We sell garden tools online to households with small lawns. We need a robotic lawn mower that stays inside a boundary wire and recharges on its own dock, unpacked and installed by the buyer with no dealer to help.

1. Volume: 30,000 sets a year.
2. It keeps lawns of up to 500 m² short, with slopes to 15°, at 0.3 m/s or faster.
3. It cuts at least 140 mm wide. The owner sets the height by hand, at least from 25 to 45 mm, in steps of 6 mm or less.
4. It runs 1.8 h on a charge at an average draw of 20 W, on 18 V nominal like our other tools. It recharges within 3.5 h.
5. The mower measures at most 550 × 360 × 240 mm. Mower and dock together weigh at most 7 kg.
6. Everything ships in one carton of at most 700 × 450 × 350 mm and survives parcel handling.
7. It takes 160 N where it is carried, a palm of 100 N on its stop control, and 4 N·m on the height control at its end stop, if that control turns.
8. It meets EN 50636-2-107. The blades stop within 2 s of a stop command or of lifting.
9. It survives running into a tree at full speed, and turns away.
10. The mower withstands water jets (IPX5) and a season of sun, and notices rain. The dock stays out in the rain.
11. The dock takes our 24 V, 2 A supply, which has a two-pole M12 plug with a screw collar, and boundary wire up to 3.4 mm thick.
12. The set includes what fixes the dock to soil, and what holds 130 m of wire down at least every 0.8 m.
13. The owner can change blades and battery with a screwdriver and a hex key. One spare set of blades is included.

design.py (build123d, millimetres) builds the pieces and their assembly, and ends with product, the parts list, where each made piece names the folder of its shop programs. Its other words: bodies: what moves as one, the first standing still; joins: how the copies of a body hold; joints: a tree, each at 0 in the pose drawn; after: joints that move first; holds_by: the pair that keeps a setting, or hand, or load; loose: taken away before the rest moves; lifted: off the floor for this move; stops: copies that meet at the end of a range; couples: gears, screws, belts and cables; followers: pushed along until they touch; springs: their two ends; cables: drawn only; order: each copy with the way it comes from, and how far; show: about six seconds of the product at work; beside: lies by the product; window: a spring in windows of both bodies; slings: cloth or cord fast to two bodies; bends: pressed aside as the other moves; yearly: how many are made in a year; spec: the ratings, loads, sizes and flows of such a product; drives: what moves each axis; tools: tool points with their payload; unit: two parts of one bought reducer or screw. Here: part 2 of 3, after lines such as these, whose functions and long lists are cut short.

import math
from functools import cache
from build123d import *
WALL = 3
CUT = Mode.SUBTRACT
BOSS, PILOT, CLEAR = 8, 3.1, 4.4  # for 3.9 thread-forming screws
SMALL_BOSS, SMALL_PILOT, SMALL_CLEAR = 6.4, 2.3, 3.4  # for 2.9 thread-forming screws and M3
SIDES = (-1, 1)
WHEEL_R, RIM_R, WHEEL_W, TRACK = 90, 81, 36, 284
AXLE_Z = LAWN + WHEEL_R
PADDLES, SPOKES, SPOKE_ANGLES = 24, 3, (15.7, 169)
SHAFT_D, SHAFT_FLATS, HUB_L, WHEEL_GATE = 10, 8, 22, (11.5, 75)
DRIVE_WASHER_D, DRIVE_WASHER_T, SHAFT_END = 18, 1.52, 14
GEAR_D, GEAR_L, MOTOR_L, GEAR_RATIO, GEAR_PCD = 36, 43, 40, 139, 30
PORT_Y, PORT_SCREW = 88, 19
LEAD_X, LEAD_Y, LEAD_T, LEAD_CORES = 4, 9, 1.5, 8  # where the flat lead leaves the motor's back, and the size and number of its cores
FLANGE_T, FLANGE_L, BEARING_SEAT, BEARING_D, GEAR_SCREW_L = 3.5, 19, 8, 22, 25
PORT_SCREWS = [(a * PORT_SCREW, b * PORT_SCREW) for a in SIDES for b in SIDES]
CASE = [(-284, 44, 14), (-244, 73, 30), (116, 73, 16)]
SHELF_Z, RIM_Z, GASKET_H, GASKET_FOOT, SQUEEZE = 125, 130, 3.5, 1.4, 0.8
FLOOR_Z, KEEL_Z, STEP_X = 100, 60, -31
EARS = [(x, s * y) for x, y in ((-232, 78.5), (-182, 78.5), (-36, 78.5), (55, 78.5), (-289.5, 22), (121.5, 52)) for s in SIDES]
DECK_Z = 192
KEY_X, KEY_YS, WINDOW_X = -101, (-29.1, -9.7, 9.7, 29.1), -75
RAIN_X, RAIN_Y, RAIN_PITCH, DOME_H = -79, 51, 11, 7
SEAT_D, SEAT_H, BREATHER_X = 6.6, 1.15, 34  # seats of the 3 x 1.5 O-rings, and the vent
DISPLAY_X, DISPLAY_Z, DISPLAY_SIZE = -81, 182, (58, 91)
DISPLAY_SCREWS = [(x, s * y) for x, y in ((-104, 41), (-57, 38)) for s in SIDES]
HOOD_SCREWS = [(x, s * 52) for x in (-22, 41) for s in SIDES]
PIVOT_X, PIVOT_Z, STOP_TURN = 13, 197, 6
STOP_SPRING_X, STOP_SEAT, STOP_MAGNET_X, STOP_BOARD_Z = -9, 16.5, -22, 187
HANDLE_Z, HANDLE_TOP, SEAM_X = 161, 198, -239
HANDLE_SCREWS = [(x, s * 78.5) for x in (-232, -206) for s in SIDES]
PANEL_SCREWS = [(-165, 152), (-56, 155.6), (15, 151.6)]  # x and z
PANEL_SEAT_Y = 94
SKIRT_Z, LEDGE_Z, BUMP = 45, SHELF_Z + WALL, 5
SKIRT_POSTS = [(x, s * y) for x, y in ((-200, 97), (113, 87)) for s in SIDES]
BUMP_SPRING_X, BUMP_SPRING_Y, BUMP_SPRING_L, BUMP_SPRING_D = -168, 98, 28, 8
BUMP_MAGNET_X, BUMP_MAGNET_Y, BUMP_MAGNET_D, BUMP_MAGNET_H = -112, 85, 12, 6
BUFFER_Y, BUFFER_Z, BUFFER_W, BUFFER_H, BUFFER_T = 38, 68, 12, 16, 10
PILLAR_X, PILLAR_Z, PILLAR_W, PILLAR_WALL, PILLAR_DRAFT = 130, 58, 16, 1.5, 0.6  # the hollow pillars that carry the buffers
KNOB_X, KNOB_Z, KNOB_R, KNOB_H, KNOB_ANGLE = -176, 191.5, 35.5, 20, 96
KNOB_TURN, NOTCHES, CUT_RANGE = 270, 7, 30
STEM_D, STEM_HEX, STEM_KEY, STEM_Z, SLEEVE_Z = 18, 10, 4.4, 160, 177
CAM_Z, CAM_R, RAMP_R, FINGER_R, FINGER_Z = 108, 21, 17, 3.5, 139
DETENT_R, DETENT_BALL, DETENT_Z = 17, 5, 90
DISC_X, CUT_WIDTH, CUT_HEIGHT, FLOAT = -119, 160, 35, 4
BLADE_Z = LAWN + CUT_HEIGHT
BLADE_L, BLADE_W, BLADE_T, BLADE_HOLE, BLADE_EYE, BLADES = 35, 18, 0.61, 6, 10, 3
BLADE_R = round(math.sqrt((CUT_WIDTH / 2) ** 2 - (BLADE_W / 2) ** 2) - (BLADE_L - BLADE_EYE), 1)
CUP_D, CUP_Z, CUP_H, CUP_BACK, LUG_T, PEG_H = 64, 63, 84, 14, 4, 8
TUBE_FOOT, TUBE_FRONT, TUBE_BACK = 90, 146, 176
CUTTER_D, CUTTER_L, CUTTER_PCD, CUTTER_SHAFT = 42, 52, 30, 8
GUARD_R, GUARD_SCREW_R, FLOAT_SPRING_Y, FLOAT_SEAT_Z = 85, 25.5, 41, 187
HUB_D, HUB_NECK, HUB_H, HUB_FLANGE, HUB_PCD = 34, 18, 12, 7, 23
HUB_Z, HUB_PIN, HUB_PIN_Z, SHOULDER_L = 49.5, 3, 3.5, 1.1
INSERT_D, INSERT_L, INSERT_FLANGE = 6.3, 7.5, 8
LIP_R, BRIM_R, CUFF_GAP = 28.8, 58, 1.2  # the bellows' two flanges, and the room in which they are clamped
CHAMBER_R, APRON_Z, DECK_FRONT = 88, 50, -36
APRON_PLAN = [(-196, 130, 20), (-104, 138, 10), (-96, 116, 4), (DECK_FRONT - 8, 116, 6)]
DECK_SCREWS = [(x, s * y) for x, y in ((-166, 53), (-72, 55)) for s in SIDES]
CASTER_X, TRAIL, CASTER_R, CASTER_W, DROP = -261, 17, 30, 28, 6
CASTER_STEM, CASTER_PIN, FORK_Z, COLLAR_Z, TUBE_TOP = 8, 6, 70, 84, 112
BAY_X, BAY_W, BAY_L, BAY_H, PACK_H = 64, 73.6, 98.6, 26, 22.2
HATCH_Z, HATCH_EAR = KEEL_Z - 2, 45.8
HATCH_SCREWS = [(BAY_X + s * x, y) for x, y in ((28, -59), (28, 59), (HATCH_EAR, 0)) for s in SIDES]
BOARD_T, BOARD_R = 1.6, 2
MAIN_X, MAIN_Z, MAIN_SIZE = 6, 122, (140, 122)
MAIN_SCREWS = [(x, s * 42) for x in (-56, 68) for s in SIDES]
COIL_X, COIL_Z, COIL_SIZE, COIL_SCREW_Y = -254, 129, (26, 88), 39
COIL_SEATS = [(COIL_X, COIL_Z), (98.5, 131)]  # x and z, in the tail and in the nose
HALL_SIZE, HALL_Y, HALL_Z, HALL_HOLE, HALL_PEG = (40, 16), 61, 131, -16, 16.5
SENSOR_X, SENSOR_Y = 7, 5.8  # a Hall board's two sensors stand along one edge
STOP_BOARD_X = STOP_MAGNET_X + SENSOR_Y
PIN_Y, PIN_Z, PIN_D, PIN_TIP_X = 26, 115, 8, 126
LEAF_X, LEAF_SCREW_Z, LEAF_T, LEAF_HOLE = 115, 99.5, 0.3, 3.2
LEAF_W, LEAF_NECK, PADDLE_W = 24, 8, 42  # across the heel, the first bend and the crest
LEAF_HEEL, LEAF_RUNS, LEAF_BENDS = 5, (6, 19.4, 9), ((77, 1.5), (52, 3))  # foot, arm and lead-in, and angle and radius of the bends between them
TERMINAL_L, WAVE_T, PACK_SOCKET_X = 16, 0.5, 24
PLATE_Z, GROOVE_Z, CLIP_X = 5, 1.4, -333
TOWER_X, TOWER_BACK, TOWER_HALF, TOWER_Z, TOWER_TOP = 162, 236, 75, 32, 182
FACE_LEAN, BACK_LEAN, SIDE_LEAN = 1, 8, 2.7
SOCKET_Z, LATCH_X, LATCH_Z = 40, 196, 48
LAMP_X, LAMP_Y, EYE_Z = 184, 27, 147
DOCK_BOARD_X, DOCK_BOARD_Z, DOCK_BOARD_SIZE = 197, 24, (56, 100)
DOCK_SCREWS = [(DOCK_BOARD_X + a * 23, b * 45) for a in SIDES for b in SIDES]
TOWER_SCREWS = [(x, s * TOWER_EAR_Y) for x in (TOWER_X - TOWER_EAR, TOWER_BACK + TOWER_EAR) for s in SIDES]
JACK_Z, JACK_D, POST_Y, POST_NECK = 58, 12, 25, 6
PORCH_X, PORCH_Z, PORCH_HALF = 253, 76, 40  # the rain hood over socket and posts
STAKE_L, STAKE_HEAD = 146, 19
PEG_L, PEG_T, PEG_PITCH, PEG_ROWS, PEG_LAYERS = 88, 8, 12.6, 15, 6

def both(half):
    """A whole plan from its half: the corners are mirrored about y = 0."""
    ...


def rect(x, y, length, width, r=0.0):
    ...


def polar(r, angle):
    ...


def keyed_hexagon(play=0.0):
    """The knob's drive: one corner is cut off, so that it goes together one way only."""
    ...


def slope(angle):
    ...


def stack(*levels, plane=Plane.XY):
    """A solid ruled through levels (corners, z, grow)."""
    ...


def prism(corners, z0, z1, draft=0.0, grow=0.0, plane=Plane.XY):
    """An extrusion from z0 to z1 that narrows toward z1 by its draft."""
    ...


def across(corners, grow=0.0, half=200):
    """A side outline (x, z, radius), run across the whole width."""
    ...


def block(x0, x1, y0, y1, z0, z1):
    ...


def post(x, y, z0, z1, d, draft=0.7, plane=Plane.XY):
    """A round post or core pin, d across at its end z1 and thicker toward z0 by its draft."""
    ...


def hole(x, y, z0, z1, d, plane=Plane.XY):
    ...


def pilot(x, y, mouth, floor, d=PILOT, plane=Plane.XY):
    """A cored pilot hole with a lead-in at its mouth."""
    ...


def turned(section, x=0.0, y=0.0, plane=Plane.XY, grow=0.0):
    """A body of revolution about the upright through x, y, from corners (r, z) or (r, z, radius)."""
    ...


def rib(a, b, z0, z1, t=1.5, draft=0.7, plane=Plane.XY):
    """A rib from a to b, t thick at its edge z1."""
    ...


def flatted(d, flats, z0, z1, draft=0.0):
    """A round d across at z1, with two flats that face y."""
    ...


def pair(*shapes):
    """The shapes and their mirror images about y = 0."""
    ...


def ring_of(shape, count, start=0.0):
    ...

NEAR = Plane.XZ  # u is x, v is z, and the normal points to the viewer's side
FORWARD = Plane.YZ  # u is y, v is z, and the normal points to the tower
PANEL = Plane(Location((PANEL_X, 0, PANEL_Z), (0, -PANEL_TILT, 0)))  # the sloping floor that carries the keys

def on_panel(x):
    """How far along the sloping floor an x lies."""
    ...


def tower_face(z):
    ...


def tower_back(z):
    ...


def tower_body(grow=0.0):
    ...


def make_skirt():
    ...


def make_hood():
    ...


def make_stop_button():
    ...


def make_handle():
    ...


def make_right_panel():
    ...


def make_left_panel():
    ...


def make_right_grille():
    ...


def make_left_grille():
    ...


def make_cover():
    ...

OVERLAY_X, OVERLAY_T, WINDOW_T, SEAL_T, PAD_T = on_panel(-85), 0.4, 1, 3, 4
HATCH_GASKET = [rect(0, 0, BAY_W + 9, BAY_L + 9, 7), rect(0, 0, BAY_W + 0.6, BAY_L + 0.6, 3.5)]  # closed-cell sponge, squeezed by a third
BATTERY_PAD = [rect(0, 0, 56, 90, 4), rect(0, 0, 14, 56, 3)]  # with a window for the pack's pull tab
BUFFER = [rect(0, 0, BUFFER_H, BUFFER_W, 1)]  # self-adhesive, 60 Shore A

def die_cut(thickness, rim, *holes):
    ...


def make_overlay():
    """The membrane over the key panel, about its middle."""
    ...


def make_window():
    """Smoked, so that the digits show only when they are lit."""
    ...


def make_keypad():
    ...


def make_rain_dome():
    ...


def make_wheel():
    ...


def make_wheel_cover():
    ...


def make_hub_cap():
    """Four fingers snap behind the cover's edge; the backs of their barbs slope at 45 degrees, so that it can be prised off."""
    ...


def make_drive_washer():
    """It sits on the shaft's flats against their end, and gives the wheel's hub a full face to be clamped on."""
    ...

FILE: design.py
def make_tower():
    with BuildPart() as tower:
        add(tower_body())
        add(tower_body(-WALL), mode=CUT)
        add(prism(rect(190, 0, 31, 78, 4), TOWER_TOP - 0.4, TOWER_TOP + 1), mode=CUT)
        add(hole(LAMP_X, LAMP_Y, TOWER_TOP - 4, TOWER_TOP + 1, 3), mode=CUT)
        add(across(rect(LATCH_X, LATCH_Z + 6.9, 12, 14, 0.5)), mode=CUT)
        add(hole(0, EYE_Z, TOWER_X - 1, tower_face(EYE_Z) + 0.8, 10, FORWARD), mode=CUT)
        # Ears by which it is screwed to the plate
        ears = [prism(rect(x + math.copysign(1.2, LATCH_X - x), y, 12.4, 10, 3), TOWER_Z, TOWER_Z + WALL, 1) for x, y in TOWER_SCREWS]
        add([ear - hole(x, y, TOWER_Z - 1, SOCKET_Z, CLEAR) for ear, (x, y) in zip(ears, TOWER_SCREWS)])
        # A rain hood on the back, open below
        porch = rect(0, PORCH_Z - 13, 2 * PORCH_HALF, 26, 1.5)
        shelter = rect(0, PORCH_Z - 30, 2 * PORCH_HALF - 4, 56, 4)
        roof = prism([*porch[:2], *((y, z, 6) for y, z, _ in porch[2:])], PORCH_X, TOWER_BACK - 10, -1.2, plane=FORWARD)
        add(roof - prism(shelter, PORCH_X + 1, TOWER_BACK - 11, 0.6, plane=FORWARD) - tower_body(-WALL / 2))
        # Holes for the charge pins, the supply's socket and the square necks of the boundary wire's posts
        add([hole(s * PIN_Y, PIN_Z, TOWER_X - 1, TOWER_X + 6, 5.3, FORWARD) for s in SIDES], mode=CUT)
        necks = [prism(rect(s * POST_Y, JACK_Z - 0.2, POST_NECK + 0.2, POST_NECK + 0.6), TOWER_BACK - 15, TOWER_BACK, plane=FORWARD) for s in SIDES]
        add([hole(0, JACK_Z - 0.2, TOWER_BACK - 15, TOWER_BACK, JACK_D + 0.5, FORWARD), *necks], mode=CUT)
    return tower.part


def make_stake():
    """Head at x = 0, tip toward +x."""
    barbs = [(STAKE_L - 27 - 19 * k - back, r, 0) for k in range(4) for back, r in ((0, 7.5), (0.3, 4.6))]
    half = [(STAKE_L, 0.6, 0), *barbs, (45, 6.2, 0), (2, 7.2, 0)]
    with BuildPart() as stake:
        add(turned([(0, -0.5), (STAKE_HEAD / 2 - 0.6, -0.3), (STAKE_HEAD / 2, 0.4), (STAKE_HEAD / 2, 2.4), (0, 2.6)], plane=FORWARD))
        add([prism(both(half), 0, s * 1.2, 2) for s in SIDES])
        fin = prism(both([(x - 1.5 * (x > 3), r, 0) for x, r, _ in half]), -2, 2, plane=NEAR)
        add(fin & prism([(0.95, -11, 0), (1.2, 0, 0), (0.95, 11, 0), (-0.95, 11, 0), (-1.2, 0, 0), (-0.95, -11, 0)], 0, STAKE_L, plane=FORWARD))
    return stake.part


def make_peg():
    """Head at x = 0, tip toward +x; the hook that holds the wire stands on the +y side."""
    shank = [(1, -4.2, 0), (PEG_L - 18, -3.5, 0), (PEG_L, -0.4, 0), (PEG_L, 0.4, 0), (PEG_L - 18, 3, 0), (26, 3, 0),
             (16, 1.5, 0), (2.6, 1.5, 0), (2.6, 3.9, 0), (21, 5.4, 0), (21, 6.6, 0), (1, 6.6, 0)]
    spine = [(1, PEG_T / 2, 0), (PEG_L - 20, PEG_T / 2, 0), (PEG_L - 2, 0.6, 0)]
    with BuildPart() as peg:
        add([prism(shank, 0, s, 2) for s in SIDES])
        oval = prism(rect(1, 0, 12.2, PEG_T, 3.8), -1, 4, plane=FORWARD)
        add([prism(rect(1.4, 1, 3, 14), 0, s * PEG_T, 1.5) & oval for s in SIDES])
        add(prism(both(spine), -2, 2, plane=NEAR) & prism([(0.9, -5, 0), (1.05, 0, 0), (0.9, 5, 0), (-0.9, 5, 0), (-1.05, 0, 0), (-0.9, -5, 0)],
                                                          0, PEG_L, plane=FORWARD))
    return peg.part


# Chassis. All of it is hidden by the covers

@cache
def tub_body(grow=0.0):
    plan = both(CASE)
    floor = [(-300, FLOOR_Z, 0), (STEP_X - 1, FLOOR_Z, 4), (STEP_X, KEEL_Z, 4), (130, KEEL_Z, 0), (130, 150, 0), (-300, 150, 0)]
    top = RIM_Z + 5 if grow else SHELF_Z - 1
    sides = stack((plan, 50, grow - 4.6), (plan, top, grow - 4.6 + (top - 50) * slope(1.2)))
    return (sides & across(floor, grow)) - prism(rect(BAY_X, 0, BAY_W, BAY_L, 3), KEEL_Z - 5, KEEL_Z + BAY_H - grow, 1, 0.5 - grow)


def sector(r0, r1, a0, a1, z0, z1, draft=0.0):
    return prism([(*polar(r, a), 0) for r, a in ((r0, a0), (r1, a0), (r1, a1), (r0, a1))], z0, z1, draft)


def make_tub():
    plan, flange_z, inside, bore = both(CASE), SHELF_Z - WALL, FLOOR_Z + WALL, CUP_D / 2
    with BuildPart() as tub:
        add([tub_body(), prism(plan, flange_z, RIM_Z, 1, 2.8)])
        # Ears for the cover's screws, and shelves with posts and spring troughs for the skirt
        add([post(x, y, flange_z, RIM_Z, 9.4) for x, y in EARS])
        add(pair(prism(rect(-182, 89, 56, 34, 5), flange_z, SHELF_Z), prism(rect(108, 79, 24, 30, 5), flange_z, SHELF_Z)))
        add([post(x, y, SHELF_Z - 1, LEDGE_Z + 0.3, BOSS) for x, y in SKIRT_POSTS] + [post(x, y, SHELF_Z - 1, 113, BOSS) for x, y in SKIRT_POSTS])
        add([pilot(x, y, LEDGE_Z + 0.3, 115) for x, y in SKIRT_POSTS], mode=CUT)
        window = rect(BUMP_SPRING_X, BUMP_SPRING_Y, BUMP_SPRING_L, BUMP_SPRING_D + 0.8, 0.6)
        add(pair(prism(window, flange_z + 1, SHELF_Z - 6.4, 2, 2)))
        add(pair(prism(window, SHELF_Z + 1, SHELF_Z - 4.4, 0.6, 0.055)), mode=CUT)
        add([hole(x, y, flange_z - 1, RIM_Z + 1, CLEAR) for x, y in EARS], mode=CUT)
        # Ports for the wheel drives, each with four bosses
        add(pair(post(0, AXLE_Z, 67.5, PORT_Y, GEAR_D + 7, plane=NEAR), *(post(u, AXLE_Z + v, 67.5, PORT_Y, BOSS, plane=NEAR) for u, v in PORT_SCREWS),
                 *(rib((u * 0.75, AXLE_Z + v * 0.75), (u, AXLE_Z + v), 67.5, PORT_Y - 1, 2, plane=NEAR) for u, v in PORT_SCREWS)))
        add(pair(*(pilot(u, AXLE_Z + v, PORT_Y, 69.5, plane=NEAR) for u, v in PORT_SCREWS)), mode=CUT)
        # For each charge contact: its seat, and the ledge that keeps it upright
        ledge = LEAF_SCREW_Z - LEAF_HEEL - 1.2
        add(pair(prism(rect(PIN_Y, LEAF_SCREW_Z - 0.5, SEAT_D + 3, 2 * LEAF_HEEL + 1), 111, LEAF_X, 1, plane=FORWARD),
                 rib((PIN_Y - LEAF_W / 2, ledge), (PIN_Y + LEAF_W / 2, ledge), 111, LEAF_X + 1.5, 2, 0.6, FORWARD)))
        # The hatch's foremost boss stands out of the nose, and runs up it as a rib
        add(post(BAY_X + HATCH_EAR, 0, flange_z + 1, KEEL_Z + 1, BOSS - 0.4, 0.6))
        add(tub_body(-WALL), mode=CUT)
        add(pair(post(0, AXLE_Z, PORT_Y + 1, 60, GEAR_D + 0.4, 0.6, NEAR),
                 *(hole(PIN_Y, LEAF_SCREW_Z, x, 120, d, FORWARD) for x, d in ((105, 3.1), (LEAF_X - SEAT_H, SEAT_D)))), mode=CUT)
        add(prism(plan, SHELF_Z, RIM_Z + 1, -1, 0.7) - prism(plan, SHELF_Z - 1, RIM_Z + 2, 1, -WALL - 0.7), mode=CUT)
        # The greased tube in which the motor cup slides. Its back is raised, so that the slots key both lugs at every height
        add(turned([(bore - 3, TUBE_FOOT), (bore + 2.5, TUBE_FOOT), (bore + 2.6, FLOOR_Z), (bore + 3.3, FLOOR_Z),
                    (bore + 3.3, inside), (bore + 2.6, TUBE_BACK), (bore - 3, TUBE_BACK)], DISC_X))
        add(turned([(0, TUBE_FOOT - 1), (bore - 0.2, TUBE_FOOT - 1), (bore + 0.6, TUBE_BACK - 0.8), (bore + 1.2, TUBE_BACK), (0, TUBE_BACK + 1)], DISC_X), mode=CUT)
        add(prism(rect(DISC_X + 29, 0, 30, CUP_D + 10), TUBE_FRONT, TUBE_BACK + 1, -1), mode=CUT)
        add([prism(slot, 124, TUBE_BACK + 1, -0.55) for slot in (rect(DISC_X - bore, 0, 12, 10.3), rect(DISC_X, bore, 13.4, 12))], mode=CUT)
        # Pivot, end stop and detent pocket for the height cam. The detent's spring keeps the cam up against the knob, clear of this shoulder
        add(turned([(0, FLOOR_Z + 1), (6.6, FLOOR_Z + 1), (6.5, CAM_Z - 0.6), (4.1, CAM_Z - 0.6), (3.95, 121.3), (3.3, 122), (0, 122)], KNOB_X))
        add(post(KNOB_X, 0, FLOOR_Z - 1, 120, 3.8), mode=CUT)
        add(sector(5.5, 12.5, 157.5, 202.5, inside - 1, CAM_Z - 0.8, 0.6).translate((KNOB_X, 0, 0)))
        add([post(*DETENT, FLOOR_Z + 1, end, 9) for end in (DETENT_Z - 2, CAM_Z - 0.8)])
        add(post(*DETENT, CAM_Z, DETENT_Z, DETENT_BALL + 0.1, 0.55), mode=CUT)
        # The caster's tube
        add([post(CASTER_X, 0, FLOOR_Z + 1, end, 16) for end in (COLLAR_Z + 4, TUBE_TOP)])
        add([post(CASTER_X, 0, 97, end, 11, 0) for end in (COLLAR_Z + 3, TUBE_TOP + 1)], mode=CUT)
        add(turned([(4.6, 97), (6, 97), (6, 103), (4.7, 103)], CASTER_X))
        # The battery's lead hole and hatch bosses
        add(prism(rect(BAY_X + PACK_SOCKET_X, 0, 13, 22, 3), KEEL_Z + BAY_H - 1, KEEL_Z + BAY_H + 4), mode=CUT)
        add([post(x, y, KEEL_Z + 1, end, BOSS) for x, y in HATCH_SCREWS for end in (KEEL_Z + 13, HATCH_Z)])
        add([pilot(x, y, HATCH_Z, KEEL_Z + 11) for x, y in HATCH_SCREWS], mode=CUT)
        # Bosses for the deck, and ribs across the floor
        add([post(x, y, inside - 1, FLOOR_Z + 13, BOSS) for x, y in DECK_SCREWS])
        add([pilot(x, y, FLOOR_Z, FLOOR_Z + 11) for x, y in DECK_SCREWS], mode=CUT)
        ribs = [((x, -68), (x, 68)) for x in (-232, -208)] + [((-278, s * 27), (-208, s * 27)) for s in SIDES] + [((DISC_X + 34, 0), (STEP_X - 4, 0))]
        add([rib(a, b, inside - 1, inside + 7, 1.8) for a, b in ribs])
        # Posts for the boards
        posts = [(x, y, MAIN_Z) for x, y in MAIN_SCREWS] + [(x, s * COIL_SCREW_Y, z) for x, z in COIL_SEATS for s in SIDES]
        posts += [(BUMP_MAGNET_X + s * HALL_HOLE, s * HALL_Y, HALL_Z) for s in SIDES]
        add([post(x, y, inside - 1 if x < 0 else KEEL_Z + BAY_H + 1, z, SMALL_BOSS - 0.4) for x, y, z in posts])
        add([pilot(x, y, z, max(inside, z - 20), SMALL_PILOT) for x, y, z in posts], mode=CUT)
        add([post(BUMP_MAGNET_X + s * HALL_PEG, s * HALL_Y, *peg) for s in SIDES for peg in ((inside - 1, HALL_Z, 3.4), (HALL_Z - 1, HALL_Z + 2.5, 2))])
    return tub.part


def chamber_body(grow=0.0):
    r = CHAMBER_R + WALL + grow
    return turned([(0, APRON_Z + grow), (r + 1, APRON_Z + grow), (r, FLOOR_Z + grow, 9 + grow), (0, FLOOR_Z + grow)],
                  DISC_X) & prism(rect(DECK_FRONT - 100, 0, 200, 300), APRON_Z - 5, FLOOR_Z + 1, 1)


def make_deck():
    """The chamber in which the blades turn, with an apron that reaches out to the skirt. The tub's step closes its front."""
    plan = both(APRON_PLAN)
    with BuildPart() as deck:
        add(prism(plan, APRON_Z, APRON_Z + 12, 1))
        add(prism(plan, APRON_Z + WALL, APRON_Z + 13, -1, -WALL + 0.4), mode=CUT)
        add(chamber_body())
        add(turned([(0, APRON_Z - WALL), (CHAMBER_R + 1, APRON_Z - WALL), (CHAMBER_R, FLOOR_Z - WALL, 6), (BRIM_R - 4, FLOOR_Z - WALL),
                    (BRIM_R - 4, FLOOR_Z - CUFF_GAP), (BRIM_R + 1, FLOOR_Z - CUFF_GAP), (BRIM_R + 1, FLOOR_Z + 1), (0, FLOOR_Z + 1)], DISC_X), mode=CUT)
        # A driver reaches two of the cover's screws through the apron
        add([hole(x, y, APRON_Z - 1, APRON_Z + 4, 10) for x, y in EARS[2:4]], mode=CUT)
        add([hole(*DETENT, FLOOR_Z - 4, FLOOR_Z + 1, 10), *(hole(x, y, FLOOR_Z - 4, FLOOR_Z + 1, CLEAR) for x, y in DECK_SCREWS)], mode=CUT)
    return deck.part


def make_gasket():
    """A foot that fills the groove's floor, and a narrow ridge that the cover's wall squeezes with about 1.5 N a millimetre."""
    plan, middle = both(CASE), -WALL / 2
    with BuildPart() as gasket:
        add(prism(plan, 0, GASKET_FOOT, grow=0.3))
        add(stack((plan, GASKET_FOOT, middle + 0.85), (plan, GASKET_H, middle + 0.5)))
        add([prism(plan, -1, 5, grow=-WALL - 0.3), stack((plan, GASKET_FOOT, middle - 0.85), (plan, GASKET_H, middle - 0.5))], mode=CUT)
    return gasket.part


def make_hatch():
    """z = 0 is the face that squeezes the gasket."""
    plan = both([(-HATCH_EAR - 6.5, 6, 5), (-BAY_W / 2 - 7, 16, 8), (-BAY_W / 2 - 7, BAY_L / 2 + 16.5, 8),
                 (BAY_W / 2 + 7, BAY_L / 2 + 16.5, 8), (BAY_W / 2 + 7, 16, 8), (HATCH_EAR + 6.5, 6, 5)])
    with BuildPart() as hatch:
        # A rim and a cross rib stiffen the outside
        add(prism(plan, 0, -WALL - 4, 1))
        add(prism(plan, -WALL, -WALL - 5, -2, -2.1), mode=CUT)
        add(rib((5 - HATCH_EAR, 0), (HATCH_EAR - 5, 0), -1, -WALL - 4, 1.8, 2))
        add([rib((x, -BAY_L / 2 + 1), (x, BAY_L / 2 - 1), -1, 3) for x in (-24, -8, 8, 24)])
        # A lip that enters the bay and keeps the gasket in place
        lip = rect(0, 0, BAY_W + 0.4, BAY_L + 0.4, 3.4)
        add(prism(lip, -1, 3, 1) - prism(lip, -2, 4, -1, -1.8))
        add([hole(x - BAY_X, y, -4, 1, CLEAR) for x, y in HATCH_SCREWS], mode=CUT)
    return hatch.part


def make_hatch_gasket():
    return die_cut(SEAL_T, *HATCH_GASKET)


def make_battery_case():
    """Its keyed socket stands off the middle, so that the pack goes in one way only, and a tab lies folded under it to pull it out by."""
    with BuildPart() as case:
        add([prism(rect(0, 0, BAY_W - 0.6, BAY_L - 0.6, 3), 0, PACK_H), prism(rect(PACK_SOCKET_X, 0, 11, 14.4, 1), PACK_H, PACK_H + 7)])
        add([block(-6, 6, -26, -24, -2, 0.5), prism(rect(0, 0, 12, 52, 1), -2, -1.4)])
        add([prism(rect(0, 0, BAY_W - 3.6, BAY_L - 3.6, 1.5), 1.5, PACK_H - 1.5), prism(rect(PACK_SOCKET_X, 0, 8.7, 12), PACK_H - 2, PACK_H + 8)], mode=CUT)
    return case.part


def make_battery_cells():
    """Five 18650 cells, with their protection board along one end."""
    with BuildPart() as cells:
        with Locations([(-1.5, 18.6 * k, PACK_H / 2) for k in range(-2, 3)]):
            Cylinder(PACK_H / 2 - 1.52, 66, rotation=(0, 90, 0))
        with Locations((33, 0, PACK_H / 2)):
            Box(3, 90, 15)
    return cells.part


def make_battery_pad():
    return die_cut(PAD_T, *BATTERY_PAD)


def make_buffer():
    """Once a bump has been sensed it lands on the tub's nose, and stops the mower before the obstacle reaches the charge contacts."""
    return die_cut(BUFFER_T, *BUFFER)


LEAF_FLARE, LEAF_R = (8, 14), 3  # where along its arm the leaf widens, and the radius at both ends of its neck
LEAF_HEEL_RIM = [(-LEAF_HEEL, LEAF_W / 2, 0), (-3, LEAF_W / 2, 0), (4, LEAF_NECK / 2, LEAF_R), (LEAF_RUNS[0], LEAF_NECK / 2, 0)]  # along and across


def make_contact():
    """A leaf on its screw at the origin. Its crest wipes along the underside of the dock's pin with about 3 N,
    from 6 short of the docked place to 10 past it, and 20 to either side.
    """
    (first, _), (foot, arm, lead) = LEAF_BENDS[0], LEAF_RUNS
    with BuildPart() as leaf:
        with BuildSketch(Plane.YZ):
            with BuildLine():
                edge, heading = Line((-LEAF_HEEL, LEAF_T / 2), (foot, LEAF_T / 2)), 0
                runs = []
                for (angle, radius), run in zip(LEAF_BENDS, (arm, lead)):
                    heading += angle
                    edge = PolarLine(JernArc(edge @ 1, edge % 1, radius + LEAF_T / 2, angle) @ 1, run, heading)
                    runs.append(edge)
            trace(line_width=LEAF_T)
        extrude(amount=PADDLE_W / 2, both=True)
        knee = runs[0] @ 0
        on_arm = Plane((0, knee.X, knee.Y), (1, 0, 0), (0, *polar(1, first + 90)))
        waist = [(LEAF_NECK / 2, -9, 0), (LEAF_NECK / 2, LEAF_FLARE[0], LEAF_R), (PADDLE_W / 2, LEAF_FLARE[1], 0), (PADDLE_W, LEAF_FLARE[1], 0), (PADDLE_W, -9, 0)]
        add([prism([(s * u, v, r) for u, v, r in waist], -2, 15, plane=on_arm) for s in SIDES], mode=CUT)
        add(prism([(v, u, r) for u, v, r in both(LEAF_HEEL_RIM)], 0, LEAF_T))
        add(hole(0, 0, -1, 1, LEAF_HOLE), mode=CUT)
    return leaf.part


# Wheel drives: z points outward from the port's face.

def make_motor_flange():
    with BuildPart() as flange:
        add(prism(rect(0, 0, 2 * PORT_SCREW + 12, 2 * PORT_SCREW + 12, 6), 0, FLANGE_T, 1))
        add([post(0, 0, 1, FLANGE_L, 27.4), *ring_of(post(GEAR_PCD / 2, 0, 1, FLANGE_L, 7.4), 4)])
        # Seats of the 6900 bearing and of the 10 x 22 x 7 seal; the O-ring's groove
        seat = BEARING_D / 2
        add(turned([(0, -1), (seat + 0.5, -1), (seat + 0.5, 0), (seat, 0.5), (seat, BEARING_SEAT), (9.6, BEARING_SEAT), (9.6, 11), (10.93, 11),
                    (11.01, FLANGE_L - 0.6), (11.4, FLANGE_L), (11.4, FLANGE_L + 1), (0, FLANGE_L + 1)]), mode=CUT)
        add(turned([(18.7, -1), (21.4, -1), (21.4, 1.55), (18.7, 1.55)]), mode=CUT)
        add(ring_of(post(GEAR_PCD / 2, 0, -1, FLANGE_L + 1, 3.15, 0.6), 4) + [hole(u, v, -1, FLANGE_T + 1, CLEAR) for u, v in PORT_SCREWS], mode=CUT)
    return flange.part


def make_gearbox():
    """The steel ring of the three planetary stages, with its bearing plate and pilot."""
    r, shaft = GEAR_D / 2, SHAFT_D / 2 + 0.03
    with BuildPart() as case:
        add(turned([(shaft, 1.2), (9, 1.2), (9, 2), (10.6, 2), (10.95, 1.6), (10.95, 0), (r, 0), (r, -GEAR_L), (15, -GEAR_L), (15, -9), (shaft, -9)]))
        add(ring_of(hole(GEAR_PCD / 2, 0, 1, -8, 3), 4), mode=CUT)
    return case.part


def make_gearbox_output():
    """The carriers with their planets, and the shaft with two flats and an M8 end. The flats end inside the wheel's hub, which the nut clamps."""
    hub, r = TRACK / 2 - PORT_Y, SHAFT_D / 2 - 0.012
    shoulder = hub - HUB_L - DRIVE_WASHER_T
    with BuildPart() as output:
        add(turned([(0, -12.2), (14, -12.2), (14, -9.1), (r, -9.1), (r, shoulder), (0, shoulder)]))
        add(flatted(2 * r, SHAFT_FLATS, shoulder, hub - 1))
        add(turned([(0, hub - 2), (4, hub - 2), (4, hub + SHAFT_END - 0.7), (3.3, hub + SHAFT_END), (0, hub + SHAFT_END)]))
        for z in (-12.2, -22.2, -32.2):
            add(ring_of(hole(9.3, 0, z, z - 7, 11), 3))
            if z > -30:
                add(hole(0, 0, z - 7, z - 10, 28))
    return output.part


def make_wheel_motor():
    """Can, end shields and wound stator. Its flat lead leaves by the back, and so goes through the port ahead of the can."""
    r, back = GEAR_D / 2, -GEAR_L - MOTOR_L
    with BuildPart() as motor:
        add(turned([(2.03, -GEAR_L), (r - 0.5, -GEAR_L), (r, -GEAR_L - 0.5), (r, back + 1), (r - 1, back),
                    (2.03, back), (2.03, back + 5), (16.5, back + 5), (16.5, back + 9), (8.5, back + 9),
                    (8.5, -GEAR_L - 8), (16.5, -GEAR_L - 8), (16.5, -GEAR_L - 4), (2.03, -GEAR_L - 4)]))
        add(prism(rect(LEAD_X, LEAD_Y, LEAD_T + 0.5, LEAD_CORES * LEAD_T + 0.5, 0.5), back - 1, back + 2), mode=CUT)
    return motor.part


def make_wheel_rotor():
    back = -GEAR_L - MOTOR_L
    with BuildPart() as rotor:
        add(turned([(0, back + 0.5), (2, back + 0.5), (2, back + 5.1), (8, back + 5.1), (8, -GEAR_L - 4.1),
                    (2, -GEAR_L - 4.1), (2, -40), (3.5, -40), (3.5, -33), (0, -33)]))
    return rotor.part


# Height setting and cutter.

DETENT = (KNOB_X + polar(DETENT_R, 135)[0], polar(DETENT_R, 135)[1])
NOTCH_HALF = 1.45  # the ball meets the notch's edge at 35 degrees
BALL_Z = CAM_Z - math.sqrt((DETENT_BALL / 2) ** 2 - NOTCH_HALF ** 2)
RAMP_SLOPE = CUT_RANGE / (math.radians(KNOB_TURN) * RAMP_R)
RAMP_Z = FINGER_Z - FINGER_R * math.hypot(1, RAMP_SLOPE)


def ramp_z(angle):
    return RAMP_Z - angle * CUT_RANGE / KNOB_TURN


def under_ramp(first, last, count=21):
    """All that lies under the helical face, with draft on its two ends."""
    def section(angle):
        lean = 0.7 * angle / last
        corners = [(12, 0, ramp_z(angle)), (22, 0, ramp_z(angle)), (22, lean, CAM_Z + 1), (12, lean, CAM_Z + 1)]
        return Wire.make_polygon([Vector(c).rotate(Axis.Z, angle) for c in corners])
    return Solid.make_loft([section(first + (last - first) * k / (count - 1)) for k in range(count)])

def make_cam():
    reach, top = KNOB_TURN / 2 + 18, 156
    with BuildPart() as cam:
        add(turned([(RAMP_R - 2, CAM_Z + 2), (RAMP_R + 2, CAM_Z + 2), (RAMP_R + 1.35, top), (RAMP_R - 1.35, top)]) & under_ramp(-reach, reach))
        add(turned([(0, CAM_Z), (CAM_R - 0.5, CAM_Z), (CAM_R - 0.6, CAM_Z + 3), (7.3, CAM_Z + 3), (6.8, STEM_Z), (0, STEM_Z)]))
        point = turned([(0, STEM_Z - 2), (7, STEM_Z - 2), (7, STEM_Z + 12), (3.4, STEM_Z + 20), (0, STEM_Z + 20)])
        add(prism(keyed_hexagon(), STEM_Z - 1, STEM_Z + 20, 0.6) & point)
        add([turned([(0, CAM_Z - 1), (4.7, CAM_Z - 1), (4.7, CAM_Z), (4.22, CAM_Z + 0.5), (3.75, STEM_Z - 3), (0, STEM_Z - 3)]), post(0, 0, STEM_Z + 21, STEM_Z, 4)],
            mode=CUT)
        # Seven notches for the detent ball, and the lug that meets the tub's stop
        notch = prism([(-NOTCH_HALF, CAM_Z, 0), (-NOTCH_HALF, CAM_Z - 1, 0), (NOTCH_HALF, CAM_Z - 1, 0), (NOTCH_HALF, CAM_Z, 0),
                       (0.7, CAM_Z + 1, 0), (-0.7, CAM_Z + 1, 0)], DETENT_R - 2.6, DETENT_R + 2.6, plane=FORWARD)
        add([notch.rotate(Axis.Z, 135 + KNOB_TURN * (k / (NOTCHES - 1) - 0.5)) for k in range(NOTCHES)], mode=CUT)
        add(sector(7.4, 12.2, -22.5, 22.5, CAM_Z + 1, FLOOR_Z + WALL + 0.7, 0.6))
    return cam.part


def make_motor_cup():
    r, finger, lug = CUP_D / 2, KNOB_X + RAMP_R - DISC_X, CUP_H - LUG_T
    low = r - CUP_H * slope(0.55)
    tip = FINGER_Z - CUP_Z
    with BuildPart() as cup:
        add(turned([(0, 0), (low - 0.6, 0), (low, 0.6), (r, CUP_H), (0, CUP_H)]))
        add([prism(rect(finger + 5, 0, 19, 10, 3), CUP_H, lug, 0.6), prism(rect(0, FLOAT_SPRING_Y - 4, 13, 21, 5), CUP_H, lug, 0.6)])
        add(turned([(0, WALL), (low - WALL, WALL, 1), (r - WALL, CUP_H + 1), (0, CUP_H + 1)]), mode=CUT)
        # The back of the wall rises on, which lengthens the guide against a push under the guard's front
        back = turned([(r - WALL + 0.2, CUP_H - 1), (r - 0.1, CUP_H - 1), (r - 0.25, CUP_H + CUP_BACK), (r - WALL + 0.35, CUP_H + CUP_BACK)])
        add(back & prism(rect(-r, 0, CUP_D - 18, CUP_D + 4), CUP_H - 1, CUP_H + CUP_BACK + 1, 3))
        # The ball-ended finger that rides on the cam, and the peg that holds the float spring upright
        add([post(finger, 0, lug + 1, tip, 2 * FINGER_R), Solid.make_sphere(FINGER_R, Plane((finger, 0, tip)))])
        add(post(finger, 0, CUP_H + 1, tip, 2.8), mode=CUT)
        add(turned([(3.5, CUP_H - 1), (5.66, CUP_H - 1), (5.57, CUP_H + PEG_H - 1), (5, CUP_H + PEG_H), (3.6, CUP_H + PEG_H)], 0, FLOAT_SPRING_Y))
        add(ring_of(post(GUARD_SCREW_R, 0, 1, 13.5, BOSS), 3))
        add(ring_of(pilot(GUARD_SCREW_R, 0, 0, 11.5), 3), mode=CUT)
        add([hole(0, 0, -1, 4, 16.2), *ring_of(hole(CUTTER_PCD / 2, 0, -1, 4, SMALL_CLEAR), 4, 45)], mode=CUT)
        # The groove of the 36 x 1.5 O-ring under the motor, round its pilot and screws
        add(turned(rect(18.75, WALL, 2.1, 2 * SEAT_H)), mode=CUT)
    return cup.part


def make_cutter_motor():
    """Can, end shields and wound stator; z = 0 is the mounting face."""
    r, shaft = CUTTER_D / 2, CUTTER_SHAFT / 2 + 0.04
    with BuildPart() as motor:
        add(turned([(shaft, -2), (8, -2), (8, 0), (r, 0), (r, CUTTER_L - 1), (r - 1, CUTTER_L), (shaft, CUTTER_L),
                    (shaft, CUTTER_L - 7), (r - 1.5, CUTTER_L - 7), (r - 1.5, CUTTER_L - 12),
                    (10.5, CUTTER_L - 12), (10.5, 12), (r - 1.5, 12), (r - 1.5, 7), (shaft, 7)]))
        add(ring_of(hole(CUTTER_PCD / 2, 0, -1, 6.5, 3), 4, 45), mode=CUT)
    return motor.part


def make_cutter_rotor():
    end, shaft = HUB_Z - 1 - CUP_Z - WALL, CUTTER_SHAFT / 2 - 0.01
    with BuildPart() as rotor:
        add(turned([(0, end), (shaft - 0.5, end), (shaft, end + 0.5), (shaft, 7.1), (10, 7.1), (10, CUTTER_L - 7.1),
                    (shaft, CUTTER_L - 7.1), (shaft, CUTTER_L - 0.5), (0, CUTTER_L - 0.5)]))
        add(hole(0, HUB_Z + HUB_PIN_Z - CUP_Z - WALL, -5, 5, HUB_PIN, NEAR), mode=CUT)
    return rotor.part


HUB_SPIGOT, HUB_SPIGOT_L, HUB_CHAMFER = 12, 2, 0.5


def make_hub():
    bore, spigot, flange, neck = CUTTER_SHAFT / 2, HUB_SPIGOT / 2, HUB_D / 2, HUB_NECK / 2
    with BuildPart() as hub:
        with BuildSketch(Plane.XZ) as section:
            Polygon((bore, -HUB_SPIGOT_L), (spigot, -HUB_SPIGOT_L), (spigot, 0), (flange, 0),
                    (flange, HUB_FLANGE), (neck, HUB_FLANGE), (neck, HUB_H), (bore, HUB_H), align=None)
            chamfer([v for v in section.vertices() if v.X > neck + 1 or v.Y > HUB_FLANGE + 1 or (v.Y < -1 and v.X > bore + 1)], HUB_CHAMFER)
        revolve(axis=Axis.Z)
        with PolarLocations(HUB_PCD / 2, 3, 60):
            Hole(2)
        with Locations((0, 0, HUB_PIN_Z)):
            Cylinder(HUB_PIN / 2, HUB_D + 1, rotation=(90, 0, 0), mode=CUT)
    return hub.part


DISC_Z = BLADE_Z + SHOULDER_L


def make_disc():
    """z = 0 is the face under which the blades swing. It is moulded round three inserts, whose flanges lie on top."""
    dish = HUB_Z - DISC_Z
    with BuildPart() as disc:
        add(turned([(6.1, dish - WALL), (19, dish - WALL, 3), (29, 0, 3), (64, 0), (63.9, 4.5),
                    (62, 4.5), (61.9, WALL), (29.7, WALL, 3), (19.7, dish, 3), (6.1, dish)]))
        add(ring_of(post(BLADE_R, 0, 1, INSERT_L, 2 * INSERT_D), BLADES))
        with PolarLocations(BLADE_R, BLADES), Locations((0, 0, INSERT_L)):
            CounterBoreHole(INSERT_D / 2, INSERT_FLANGE / 2, 1)
        with PolarLocations(HUB_PCD / 2, 3, 60):
            Hole(2.15)
    return disc.part


BEVEL = 20


def make_blade():
    """The eye lies at the origin, and both long edges are ground."""
    half, land = BLADE_W / 2, BLADE_T / slope(BEVEL)
    with BuildPart() as blade:
        with BuildSketch(Plane.YZ.offset(-BLADE_EYE)):
            Polygon((-half, 0), (half, 0), (half - land, BLADE_T), (-half + land, BLADE_T), align=None)
        extrude(amount=BLADE_L)
        Hole(BLADE_HOLE / 2)
    return blade.part


SCREW_HEAD, SOCKET_FLATS, SOCKET_DEPTH = 2.4, 3, 1.8
SCREW_TOP = [(0, SCREW_HEAD), (3.2, SCREW_HEAD), (4.6, 1.2), (4.6, 0), (2.85, 0), (2.85, -SHOULDER_L)]
SCREW_THREAD, SCREW_RELIEF = (-SHOULDER_L - 6.4, -SHOULDER_L - 1.1), 3


def rolled_tail(d, neck, shoulder, tip, end):
    """The section of a shank with a rolled thread, which stops short of its shoulder."""
    return [(neck / 2, shoulder), (neck / 2, end), (d / 2, end), (d / 2, tip + 0.4), (d / 2 - 0.4, tip), (0, tip)]


def make_blade_screw():
    """An M4 shoulder screw with a 3 mm socket."""
    with BuildPart() as screw:
        with BuildSketch(Plane.XZ):
            Polygon(*SCREW_TOP, *rolled_tail(4, SCREW_RELIEF, -SHOULDER_L, *SCREW_THREAD), align=None)
        revolve(axis=Axis.Z)
        with BuildSketch(Plane.XY.offset(SCREW_HEAD)):
            RegularPolygon(SOCKET_FLATS / 2, 6, major_radius=False)
        extrude(amount=-SOCKET_DEPTH, mode=CUT)
    return screw.part


def make_guard():
    """z = 0 is its top, against the motor cup."""
    with BuildPart() as guard:
        add(turned([(19, 0), (GUARD_R - 3, 0, 6), (GUARD_R, -15), (GUARD_R - 2.3, -15), (GUARD_R - 4.9, -WALL, 3.5), (19, -WALL)]))
        add(turned(rect(LIP_R + 2, 0, 4.8, 2 * CUFF_GAP)), mode=CUT)
        with PolarLocations(GUARD_SCREW_R, 3):
            Hole(CLEAR / 2)
    return guard.part


BELLOWS_H, BELLOWS_WALL, CUFF_SQUEEZE = FLOOR_Z - CUP_Z, 1, 0.15
FOLDS, FOLD_RISE, CREST_R, ROOT_R = 3, 5.2, 53.5, 31
BELLOWS = [(30.9, -9, 0), (30.9, 2, 1.5), *((ROOT_R if k % 2 else CREST_R, 7 + k * FOLD_RISE, 1.7 if k % 2 else 0.7) for k in range(2 * FOLDS - 1)),
           (34.3, 33, 1.5), (34.3, BELLOWS_H + 9, 0)]  # its inner face


def bellows_body(grow=0.0):
    return turned([(20, BELLOWS[0][1]), *BELLOWS, (20, BELLOWS[-1][1])], grow=grow)


def make_bellows():
    """The guard clamps its lip to the motor cup, and the deck its brim to the tub. Its three flat folds stretch to the lowest cut with about 2 N."""
    low, top = -CUFF_GAP - CUFF_SQUEEZE, BELLOWS_H + CUFF_SQUEEZE
    with BuildPart() as bellows:
        add(bellows_body(BELLOWS_WALL) & hole(0, 0, low, top, 2 * BRIM_R))
        add(hole(0, 0, BELLOWS_H + low, top, 2 * BRIM_R))
        add([bellows_body(), hole(0, 0, low - 1, top + 1, 2 * LIP_R)], mode=CUT)
        add(turned([(LIP_R, low), (32.7, low), (32.7, CUFF_SQUEEZE), (LIP_R, CUFF_SQUEEZE)]))
    return bellows.part


# Caster: its pieces stand about the swivel's axis.

CASTER_Z = PLATE_Z + CASTER_R
FORK_GAP, FORK_LEG = CASTER_W / 2 + 0.6, 3
FORK_SIDE = [(-TRAIL - 8.5, CASTER_Z - 8, 7), (-TRAIL + 3, CASTER_Z - 8, 7), (12, FORK_Z - 2, 0), (11.9, FORK_Z + 2, 0), (-19, FORK_Z + 2, 4)]


def fork_gap():
    return prism(rect(0, 0, 120, 2 * FORK_GAP), CASTER_Z - 9, FORK_Z - 1.5, 0.6)


def make_fork():
    with BuildPart() as fork:
        add(across(FORK_SIDE) & prism(rect(0, 0, 80, 2 * (FORK_GAP + FORK_LEG)), CASTER_Z - 9, FORK_Z + 3, 0.6))
        add(fork_gap(), mode=CUT)
        add(post(0, 0, FORK_Z, COLLAR_Z, 15))
        add(prism([(-5, FORK_Z, 0), (-17, FORK_Z, 0), (-17, FORK_Z + 2.5, 0), (-5, COLLAR_Z - 1, 0)],
                  -2, 2, plane=NEAR) & rib((-20, 0), (0, 0), FORK_Z, COLLAR_Z, 2))
        add([hole(0, 0, FORK_Z - 3, COLLAR_Z + 1, CASTER_STEM), hole(-TRAIL, CASTER_Z, -25, 25, CASTER_PIN + 0.15, NEAR)], mode=CUT)
    return fork.part


def make_caster_wheel():
    half, bore = CASTER_W / 2, CASTER_PIN / 2 + 0.1
    side = [(bore + 0.14, half - 0.4), (bore + 0.5, half), (5.8, half), (6, 1.5, 1), (CASTER_R - 4, 1.5, 1),
            (CASTER_R - 3.6, half - 0.5), (CASTER_R - 1.4, half - 0.5, 1), (CASTER_R - 0.08, 6, 20)]
    with BuildPart() as wheel:
        add(turned([*side, (CASTER_R, 0), *((c[0], -c[1], *c[2:]) for c in reversed(side)), (bore, 0)]))
    return wheel.part


CLIP_Z = TUBE_TOP + 2 + DROP
AXLE_L = 2 * (FORK_GAP + FORK_LEG) + 0.1
STEM_R, AXLE_R = CASTER_STEM / 2, CASTER_PIN / 2
STEM_SECTION = [(0, CLIP_Z + 3), (STEM_R - 0.5, CLIP_Z + 3), (STEM_R, CLIP_Z + 2.5), (STEM_R, COLLAR_Z + 2), (6, COLLAR_Z + 2), (6, COLLAR_Z), (STEM_R, COLLAR_Z),
                (STEM_R, FORK_Z - 2.5), (STEM_R - 0.5, FORK_Z - 3), (0, FORK_Z - 3)]
AXLE_SECTION = [(0, 2), (4.5, 2), (5, 1.5), (5, 0), (AXLE_R, 0), (AXLE_R, -AXLE_L - 2.3), (AXLE_R - 0.5, -AXLE_L - 2.8), (0, -AXLE_L - 2.8)]
STEM_GROOVE, AXLE_GROOVE = (7, CLIP_Z, CLIP_Z + 0.95), (5, -AXLE_L - 0.75, -AXLE_L)  # for DIN 6799 clips: diameter, from, to


def grooved_pin(section, groove, low, high):
    with BuildPart() as pin:
        with BuildSketch(Plane.XZ):
            Polygon(*section, align=None)
            with Locations((groove / 2, low)):
                Rectangle(2, high - low, align=Align.MIN, mode=CUT)
        revolve(axis=Axis.Z)
    return pin.part


def make_stem():
    return grooved_pin(STEM_SECTION, *STEM_GROOVE)


def make_axle():
    return grooved_pin(AXLE_SECTION, *AXLE_GROOVE)


def make_stem_cap():
    """Stretched over the caster's tube, it keeps water out of the tub."""
    foot, top = TUBE_TOP - 7, CLIP_Z + 6.6
    with BuildPart() as cap:
        add(turned([(7.8, foot), (9.6, foot), (9.3, top + 1.4, 1.5), (0, top + 1.4), (0, top), (7.55, top, 0.5)]))
    return cap.part


def make_bush():
    bore = CASTER_STEM / 2 + 0.1
    with BuildPart() as bush:
        with BuildSketch(Plane.XZ):
            Polygon((bore, 1.6), (bore + 0.4, 2), (7.5, 2), (7.5, 0), (5.54, 0), (5.54, -7.4), (5.2, -8), (bore, -8), align=None)
        revolve(axis=Axis.Z)
    return bush.part


PIN_L = round(tower_face(PIN_Z) - PIN_TIP_X, 1)
PIN_NOSE, PIN_THREAD = [(0, PIN_L), (1.8, PIN_L), (PIN_D / 2, PIN_L - 3.5), (PIN_D / 2, 2), (5.5, 2), (5.5, 0)], (-12, -1.2)


def make_dock_pin():
    """A charge pin with a collar and an M5 tail."""
    with BuildPart() as pin:
        with BuildSketch(Plane.XZ):
            Polygon(*PIN_NOSE, *rolled_tail(5, 4.5, 0, *PIN_THREAD), align=None)
        revolve(axis=Axis.Z)
    return pin.part


# Bare circuit boards, each about its middle.

MAIN_HOLES = [(x - MAIN_X, y, 3.2) for x, y in MAIN_SCREWS]
DISPLAY_HOLES = [(x - DISPLAY_X, y, 3.2) for x, y in DISPLAY_SCREWS]
COIL_HOLES = [(0, s * COIL_SCREW_Y, 3.2) for s in SIDES]
HALL_HOLES = [(HALL_HOLE, 0, 3.2), (HALL_PEG, 0, 2.2)]
DOCK_HOLES = [(x - DOCK_BOARD_X, y, 3.2) for x, y in DOCK_SCREWS]


def bare_board(size, holes):
    with BuildPart() as board:
        with BuildSketch():
            RectangleRounded(*size, BOARD_R)
            for x, y, d in holes:
                with Locations((x, y)):
                    Circle(d / 2, mode=CUT)
        extrude(amount=BOARD_T)
    return board.part


def make_main_board():
    return bare_board(MAIN_SIZE, MAIN_HOLES)


def make_display_board():
    return bare_board(DISPLAY_SIZE, DISPLAY_HOLES)


def make_coil_board():
    return bare_board(COIL_SIZE, COIL_HOLES)


def make_hall_board():
    return bare_board(HALL_SIZE, HALL_HOLES)


def make_dock_board():
    return bare_board(DOCK_BOARD_SIZE, DOCK_HOLES)


# Standard parts

def make_screw(d, length, head, high, pointed):
    """A pan head screw with a cross recess."""
    tip = [(d / 2, 0.8 * d - length), (d / 10, -length)] if pointed else [(d / 2, 0.12 * d - length), (0.385 * d, -length)]
    with BuildPart() as screw:
        add(turned([(0, high), (0.32 * head, high), (head / 2, high / 2), (head / 2, 0), (d / 2, 0), *tip, (0, -length)]))
        slot = stack((rect(0, 0, 0.3 * d, 0.22 * d), 0.3 * high, 0), (rect(0, 0, 1.05 * d, 0.22 * d), high + 0.1, 0))
        add([slot, slot.rotate(Axis.Z, 90)], mode=CUT)
    return screw.part


def make_ring(bore, outside, high):
    with BuildPart() as ring:
        with BuildSketch():
            Circle(outside / 2)
            if bore:
                Circle(bore / 2, mode=CUT)
        extrude(amount=high)
    return ring.part


def make_nut(d, flats, high, collar):
    with BuildPart() as nut:
        with BuildSketch():
            RegularPolygon(flats / 2, 6, major_radius=False)
        extrude(amount=high)
        if collar:
            add(post(0, 0, high, high + collar, 0.8 * flats, 20))
        Hole(d / 2)
    return nut.part


def make_insert():
    """Its end is wider than the blade screw's shoulder, which so lands on brass. The knurl is left undrawn"""
    with BuildPart() as insert:
        add([hole(0, 0, 0, INSERT_L, INSERT_D), hole(0, 0, INSERT_L - 1, INSERT_L, INSERT_FLANGE)])
        Hole(2)
    return insert.part


def make_e_clip(groove, outside, thick):
    with BuildPart() as clip:
        with BuildSketch():
            Circle(outside / 2)
            Circle(groove / 2, mode=CUT)
            with Locations((outside / 2, 0)):
                Rectangle(outside, 0.84 * groove, mode=CUT)
        extrude(amount=thick)
    return clip.part


def make_o_ring(bore, cord):
    with BuildPart() as ring:
        Torus((bore + cord) / 2, cord / 2)
    return ring.part


def make_shaft_seal():
    with BuildPart() as seal:
        add(turned([(4.9, 1), (7, 1), (7, 5.5), (9.5, 5.5), (9.5, 0), (11.05, 0), (11.05, 7), (5.6, 7), (5.6, 3.5), (4.9, 2.5)]))
    return seal.part


def make_ball():
    with BuildPart() as ball:
        Sphere(DETENT_BALL / 2)
    return ball.part


def make_jack():
    """A sealed two-pole socket: an M12 x 1 tail through the wall, a flange with its gasket, and a thread for the plug's collar."""
    r = JACK_D / 2
    with BuildPart() as jack:
        add(turned([(0, -15), (4.5, -15), (4.5, -11), (r, -11), (r, 0), (8.5, 0), (8.5, 3), (r, 3), (r, 11), (4.2, 11), (4.2, 3), (0, 3)]))
        add([hole(0, s * 1.8, 2, 9, 1) for s in SIDES])
    return jack.part


def make_binding_post():
    with BuildPart() as terminal:
        add(turned([(0, -10), (2, -10), (2, 0), (5.5, 0), (5.5, 4), (3, 4), (3, 5.5), (5.5, 5.5), (5, 16, 1), (2, 16), (2, 7), (0, 7)]))
        add(prism(rect(0, 0, POST_NECK, POST_NECK, 0.5), -2.2, 0))
    return terminal.part


def make_lamp():
    with BuildPart() as lamp:
        add(turned([(0, 0), (1.9, 0), (1.9, 1), (1.5, 1), (1.5, 5.2, 1.4), (0, 5.2)]))
        add([block(s - 0.25, s + 0.25, -0.25, 0.25, -4, 0.5) for s in SIDES])
    return lamp.part


# Coil springs: wire, outside diameter, active coils, free and fitted length.
FLOAT_SPRING = (0.8, 13, 11, 64, FLOAT_SEAT_Z - CUP_Z - CUP_H)
BUMP_SPRING = (0.8, BUMP_SPRING_D, 12, 33, BUMP_SPRING_L)
STOP_SPRING = (0.7, 6.8, 11, 32, PIVOT_Z + STOP_SEAT - DECK_Z)
DETENT_SPRING = (0.7, 4.8, 9, 18.5, round(BALL_Z - math.sqrt((DETENT_BALL / 2) ** 2 - 1.7 ** 2) - DETENT_Z, 2))


def coil(wire, outer, coils, free, fitted):
    return make_ring(outer - 2 * wire, outer, fitted)


def make_float_spring():
    return coil(*FLOAT_SPRING)


def make_bump_spring():
    return coil(*BUMP_SPRING)


def make_stop_spring():
    return coil(*STOP_SPRING)


def make_detent_spring():
    return coil(*DETENT_SPRING)


# Where the copies stand

HERE = Location()
DOWN = Rot(180, 0, 0)
OUTWARD = {-1: Rot(90, 0, 0), 1: Rot(-90, 0, 0)}  # z toward the near and the far side
PORTS = [Pos(0, s * PORT_Y, AXLE_Z) * OUTWARD[s] for s in SIDES]
WHEELS = [Pos(0, s * TRACK / 2, AXLE_Z) * OUTWARD[s] * Rot(0, 0, turn) for s, turn in zip(SIDES, SPOKE_ANGLES)]
SHAFTS = [port * Rot(0, 0, turn) for port, turn in zip(PORTS, SPOKE_ANGLES)]
KNOB = Pos(KNOB_X, 0, 0) * Rot(0, 0, KNOB_ANGLE)
CUTTER, CASTER, ON_PANEL = Pos(DISC_X, 0, 0), Pos(CASTER_X, 0, 0), Location(PANEL)
BLADE_EYES = [CUTTER * Rot(0, 0, 360 * k / BLADES) * Pos(BLADE_R, 0, 0) for k in range(BLADES)]
PACK = Pos(BAY_X, 0, KEEL_Z + BAY_H - PACK_H)
STUDS = [ON_PANEL * Pos(on_panel(RAIN_X) + s * RAIN_PITCH / 2, RAIN_Y, 0) for s in SIDES]
STOP_BOARD = Pos(STOP_BOARD_X, 0, STOP_BOARD_Z) * Rot(0, 0, -90) * DOWN
BUMP_BOARDS = [Pos(BUMP_MAGNET_X, s * HALL_Y, HALL_Z) * Rot(0, 0, 90 - 90 * s) for s in SIDES]
BUFFERS = [Pos(PILLAR_X, s * BUFFER_Y, PILLAR_Z) * Rot(0, -90 - PILLAR_DRAFT, 0) * Pos(BUFFER_Z - PILLAR_Z, 0, 0) for s in SIDES]
COIL_BOARDS = [Pos(x, 0, z) * Rot(0, 0, 180 * k) for k, (x, z) in enumerate(COIL_SEATS)]
CONTACTS = [Pos(LEAF_X, s * PIN_Y, LEAF_SCREW_Z) * Location(FORWARD) for s in SIDES]
PINS = [Pos(tower_face(PIN_Z), s * PIN_Y, PIN_Z) * Rot(0, FACE_LEAN - 90, 0) for s in SIDES]
JACK = Pos(tower_back(JACK_Z), 0, JACK_Z) * Rot(0, 90 - BACK_LEAN, 0)
POSTS = [Pos(0, s * POST_Y, 0) * JACK for s in SIDES]
NUT_SEAT_X = CASE[2][0] - 4.6 - WALL + (LEAF_SCREW_Z - 53.5) * slope(1.2)

# What lies by the dock: x, y and heading
STAKES = [(-110, -392, 49), (-76, -379, 51), (33, -280, 230), (-68, -419, 50), (-52, -424, 52), (-32, -424, 54)]
PEG_STACKS = [(40, -466, 48, 11.6), (155, -556, 48, PEG_PITCH + 0.2)]  # and the pitch of the pegs
SPARE_BLADES = [(-119, -317, turn) for turn in (-52, -57, -62)]
SPARE_SCREWS = [(-82, -287, 62), (-72, -281, 60), (-68, -294, 66)]


def lying(shape, x, y, heading, tilt):
    """The place of a loose piece that lies on the floor."""
    place = Pos(x, y, 0) * Rot(0, 0, heading) * tilt
    return Pos(0, 0, -(place * shape).bounding_box().min.Z) * place


def circle(radius, count, start=0.0):
    return [Pos(*polar(radius, start + 360 * k / count)) for k in range(count)]


if __name__ == "__main__":
    screw, short_screw = make_screw(3.9, 16, 7.4, 3.24, True), make_screw(3.9, 13, 7.4, 3.24, True)
    board_screw, stud_seal = make_screw(2.9, 9.5, 5.5, 2.41, True), make_o_ring(3, 1.5)
    gear_screw, motor_screw, terminal_screw = make_screw(3, GEAR_SCREW_L, 5.6, 2.4,
                                                         False), make_screw(3, 8, 5.6, 2.4, False), make_screw(3, TERMINAL_L, 5.6, 2.4, False)
    disc_screw, terminal_nut = make_screw(4, 10, 8, 3.1, False), make_nut(3, 5.5, 2.4, 1.6)
    wheel, wheel_cover, hub_cap, flange = make_wheel(), make_wheel_cover(), make_hub_cap(), make_motor_flange()
    gearbox, output, wheel_motor, wheel_rotor = make_gearbox(), make_gearbox_output(), make_wheel_motor(), make_wheel_rotor()
    inner_ring, outer_ring, shaft_seal, port_seal = make_ring(10, 13.8, 6), make_ring(13.9, BEARING_D, 6), make_shaft_seal(), make_o_ring(38, 2)
    drive_washer, disc_spring = make_drive_washer(), make_ring(8.2, 16, 1)
    contact_spring, post_spring, pin_spring = make_ring(3.2, 7, WAVE_T), make_ring(4.3, 9, WAVE_T), make_ring(5.3, 10, WAVE_T)
    wheel_washer, wheel_nut, wide_washer = make_ring(8.4, 16, 1.6), make_nut(8, 13, 6.8, 2.4), make_ring(5.3, 15, 1.2)
    blade, blade_screw, insert, bush, contact = make_blade(), make_blade_screw(), make_insert(), make_bush(), make_contact()
    hall_board, bump_spring, small_magnet, magnet = make_hall_board(), make_bump_spring(), make_ring(0, 6, 3), make_ring(0, BUMP_MAGNET_D, BUMP_MAGNET_H)
    dock_pin, pin_nut, stake, peg, buffer = make_dock_pin(), make_nut(5, 8, 4.7, 0), make_stake(), make_peg(), make_buffer()
    long_screw, hood_seal, coil_board = make_screw(3.9, 19, 7.4, 3.24, True), make_o_ring(4, 1.5), make_coil_board()
    binding_post, post_washer, post_nut = make_binding_post(), make_ring(4.3, 12, 1), make_nut(4, 7, 3.2, 0)
    assembly = Compound(children=[
        HERE * make_tub(),  # Tub-1
        Pos(0, 0, SHELF_Z) * make_gasket(),  # Gasket-1
        HERE * make_cover(),  # Cover-1
        *[Pos(x, y, SHELF_Z - WALL) * DOWN * long_screw for x, y in EARS],  # Cover screw
        HERE * make_deck(),  # Deck-1
        *[Pos(x, y, FLOOR_Z - WALL) * DOWN * short_screw for x, y in DECK_SCREWS],  # Deck screw
        HERE * make_hood(),  # Hood-1
        *[Pos(x, y, DECK_Z - SEAT_H / 2) * hood_seal for x, y in HOOD_SCREWS],  # Hood seal
        *[Pos(x, y, DECK_Z - WALL) * DOWN * short_screw for x, y in HOOD_SCREWS],  # Hood screw
        HERE * make_handle(),  # Handle-1
        *[Pos(x, y, HANDLE_Z + 3) * screw for x, y in HANDLE_SCREWS],  # Handle screw
        HERE * make_right_panel(),  # Right panel-1
        HERE * make_left_panel(),  # Left panel-1
        *[Pos(x, s * (PANEL_SEAT_Y + WALL), z) * OUTWARD[s] * short_screw for s in SIDES for x, z in PANEL_SCREWS],  # Panel screw
        HERE * make_right_grille(),  # Right grille-1
        HERE * make_left_grille(),  # Left grille-1
        Pos(PIVOT_X, 0, PIVOT_Z) * make_stop_button(),  # Stop button-1
        Pos(STOP_SPRING_X, 0, DECK_Z) * make_stop_spring(),  # Stop spring-1
        *[Pos(STOP_MAGNET_X, s * SENSOR_X, PIVOT_Z) * small_magnet for s in SIDES],  # Stop magnet
        ON_PANEL * Pos(OVERLAY_X, 0, 0) * make_overlay(),  # Overlay-1
        ON_PANEL * Pos(on_panel(WINDOW_X), 0, -1) * make_window(),  # Window-1
        ON_PANEL * Pos(on_panel(KEY_X), 0, -0.8) * make_keypad(),  # Keypad-1
        ON_PANEL * Pos(on_panel(RAIN_X), RAIN_Y, 0) * make_rain_dome(),  # Rain dome-1
        *[stud * Pos(0, 0, DOME_H) * terminal_screw for stud in STUDS],  # Rain stud
        *[stud * Pos(0, 0, -WALL) * DOWN * terminal_nut for stud in STUDS],  # Stud nut
        *[stud * Pos(0, 0, SEAT_H / 2) * stud_seal for stud in STUDS],  # Stud seal
        Pos(BREATHER_X, 0, DECK_Z) * make_ring(0, 12, 0.3),  # Breather-1
        HERE * make_skirt(),  # Skirt-1
        *[Pos(x, y, LEDGE_Z + 0.3) * wide_washer for x, y in SKIRT_POSTS],  # Skirt washer
        *[Pos(x, y, LEDGE_Z + 1.5) * short_screw for x, y in SKIRT_POSTS],  # Skirt screw
        *[Pos(BUMP_SPRING_X - BUMP_SPRING_L / 2, s * BUMP_SPRING_Y, SHELF_Z) * Rot(0, 90, 0) * bump_spring for s in SIDES],  # Bump spring
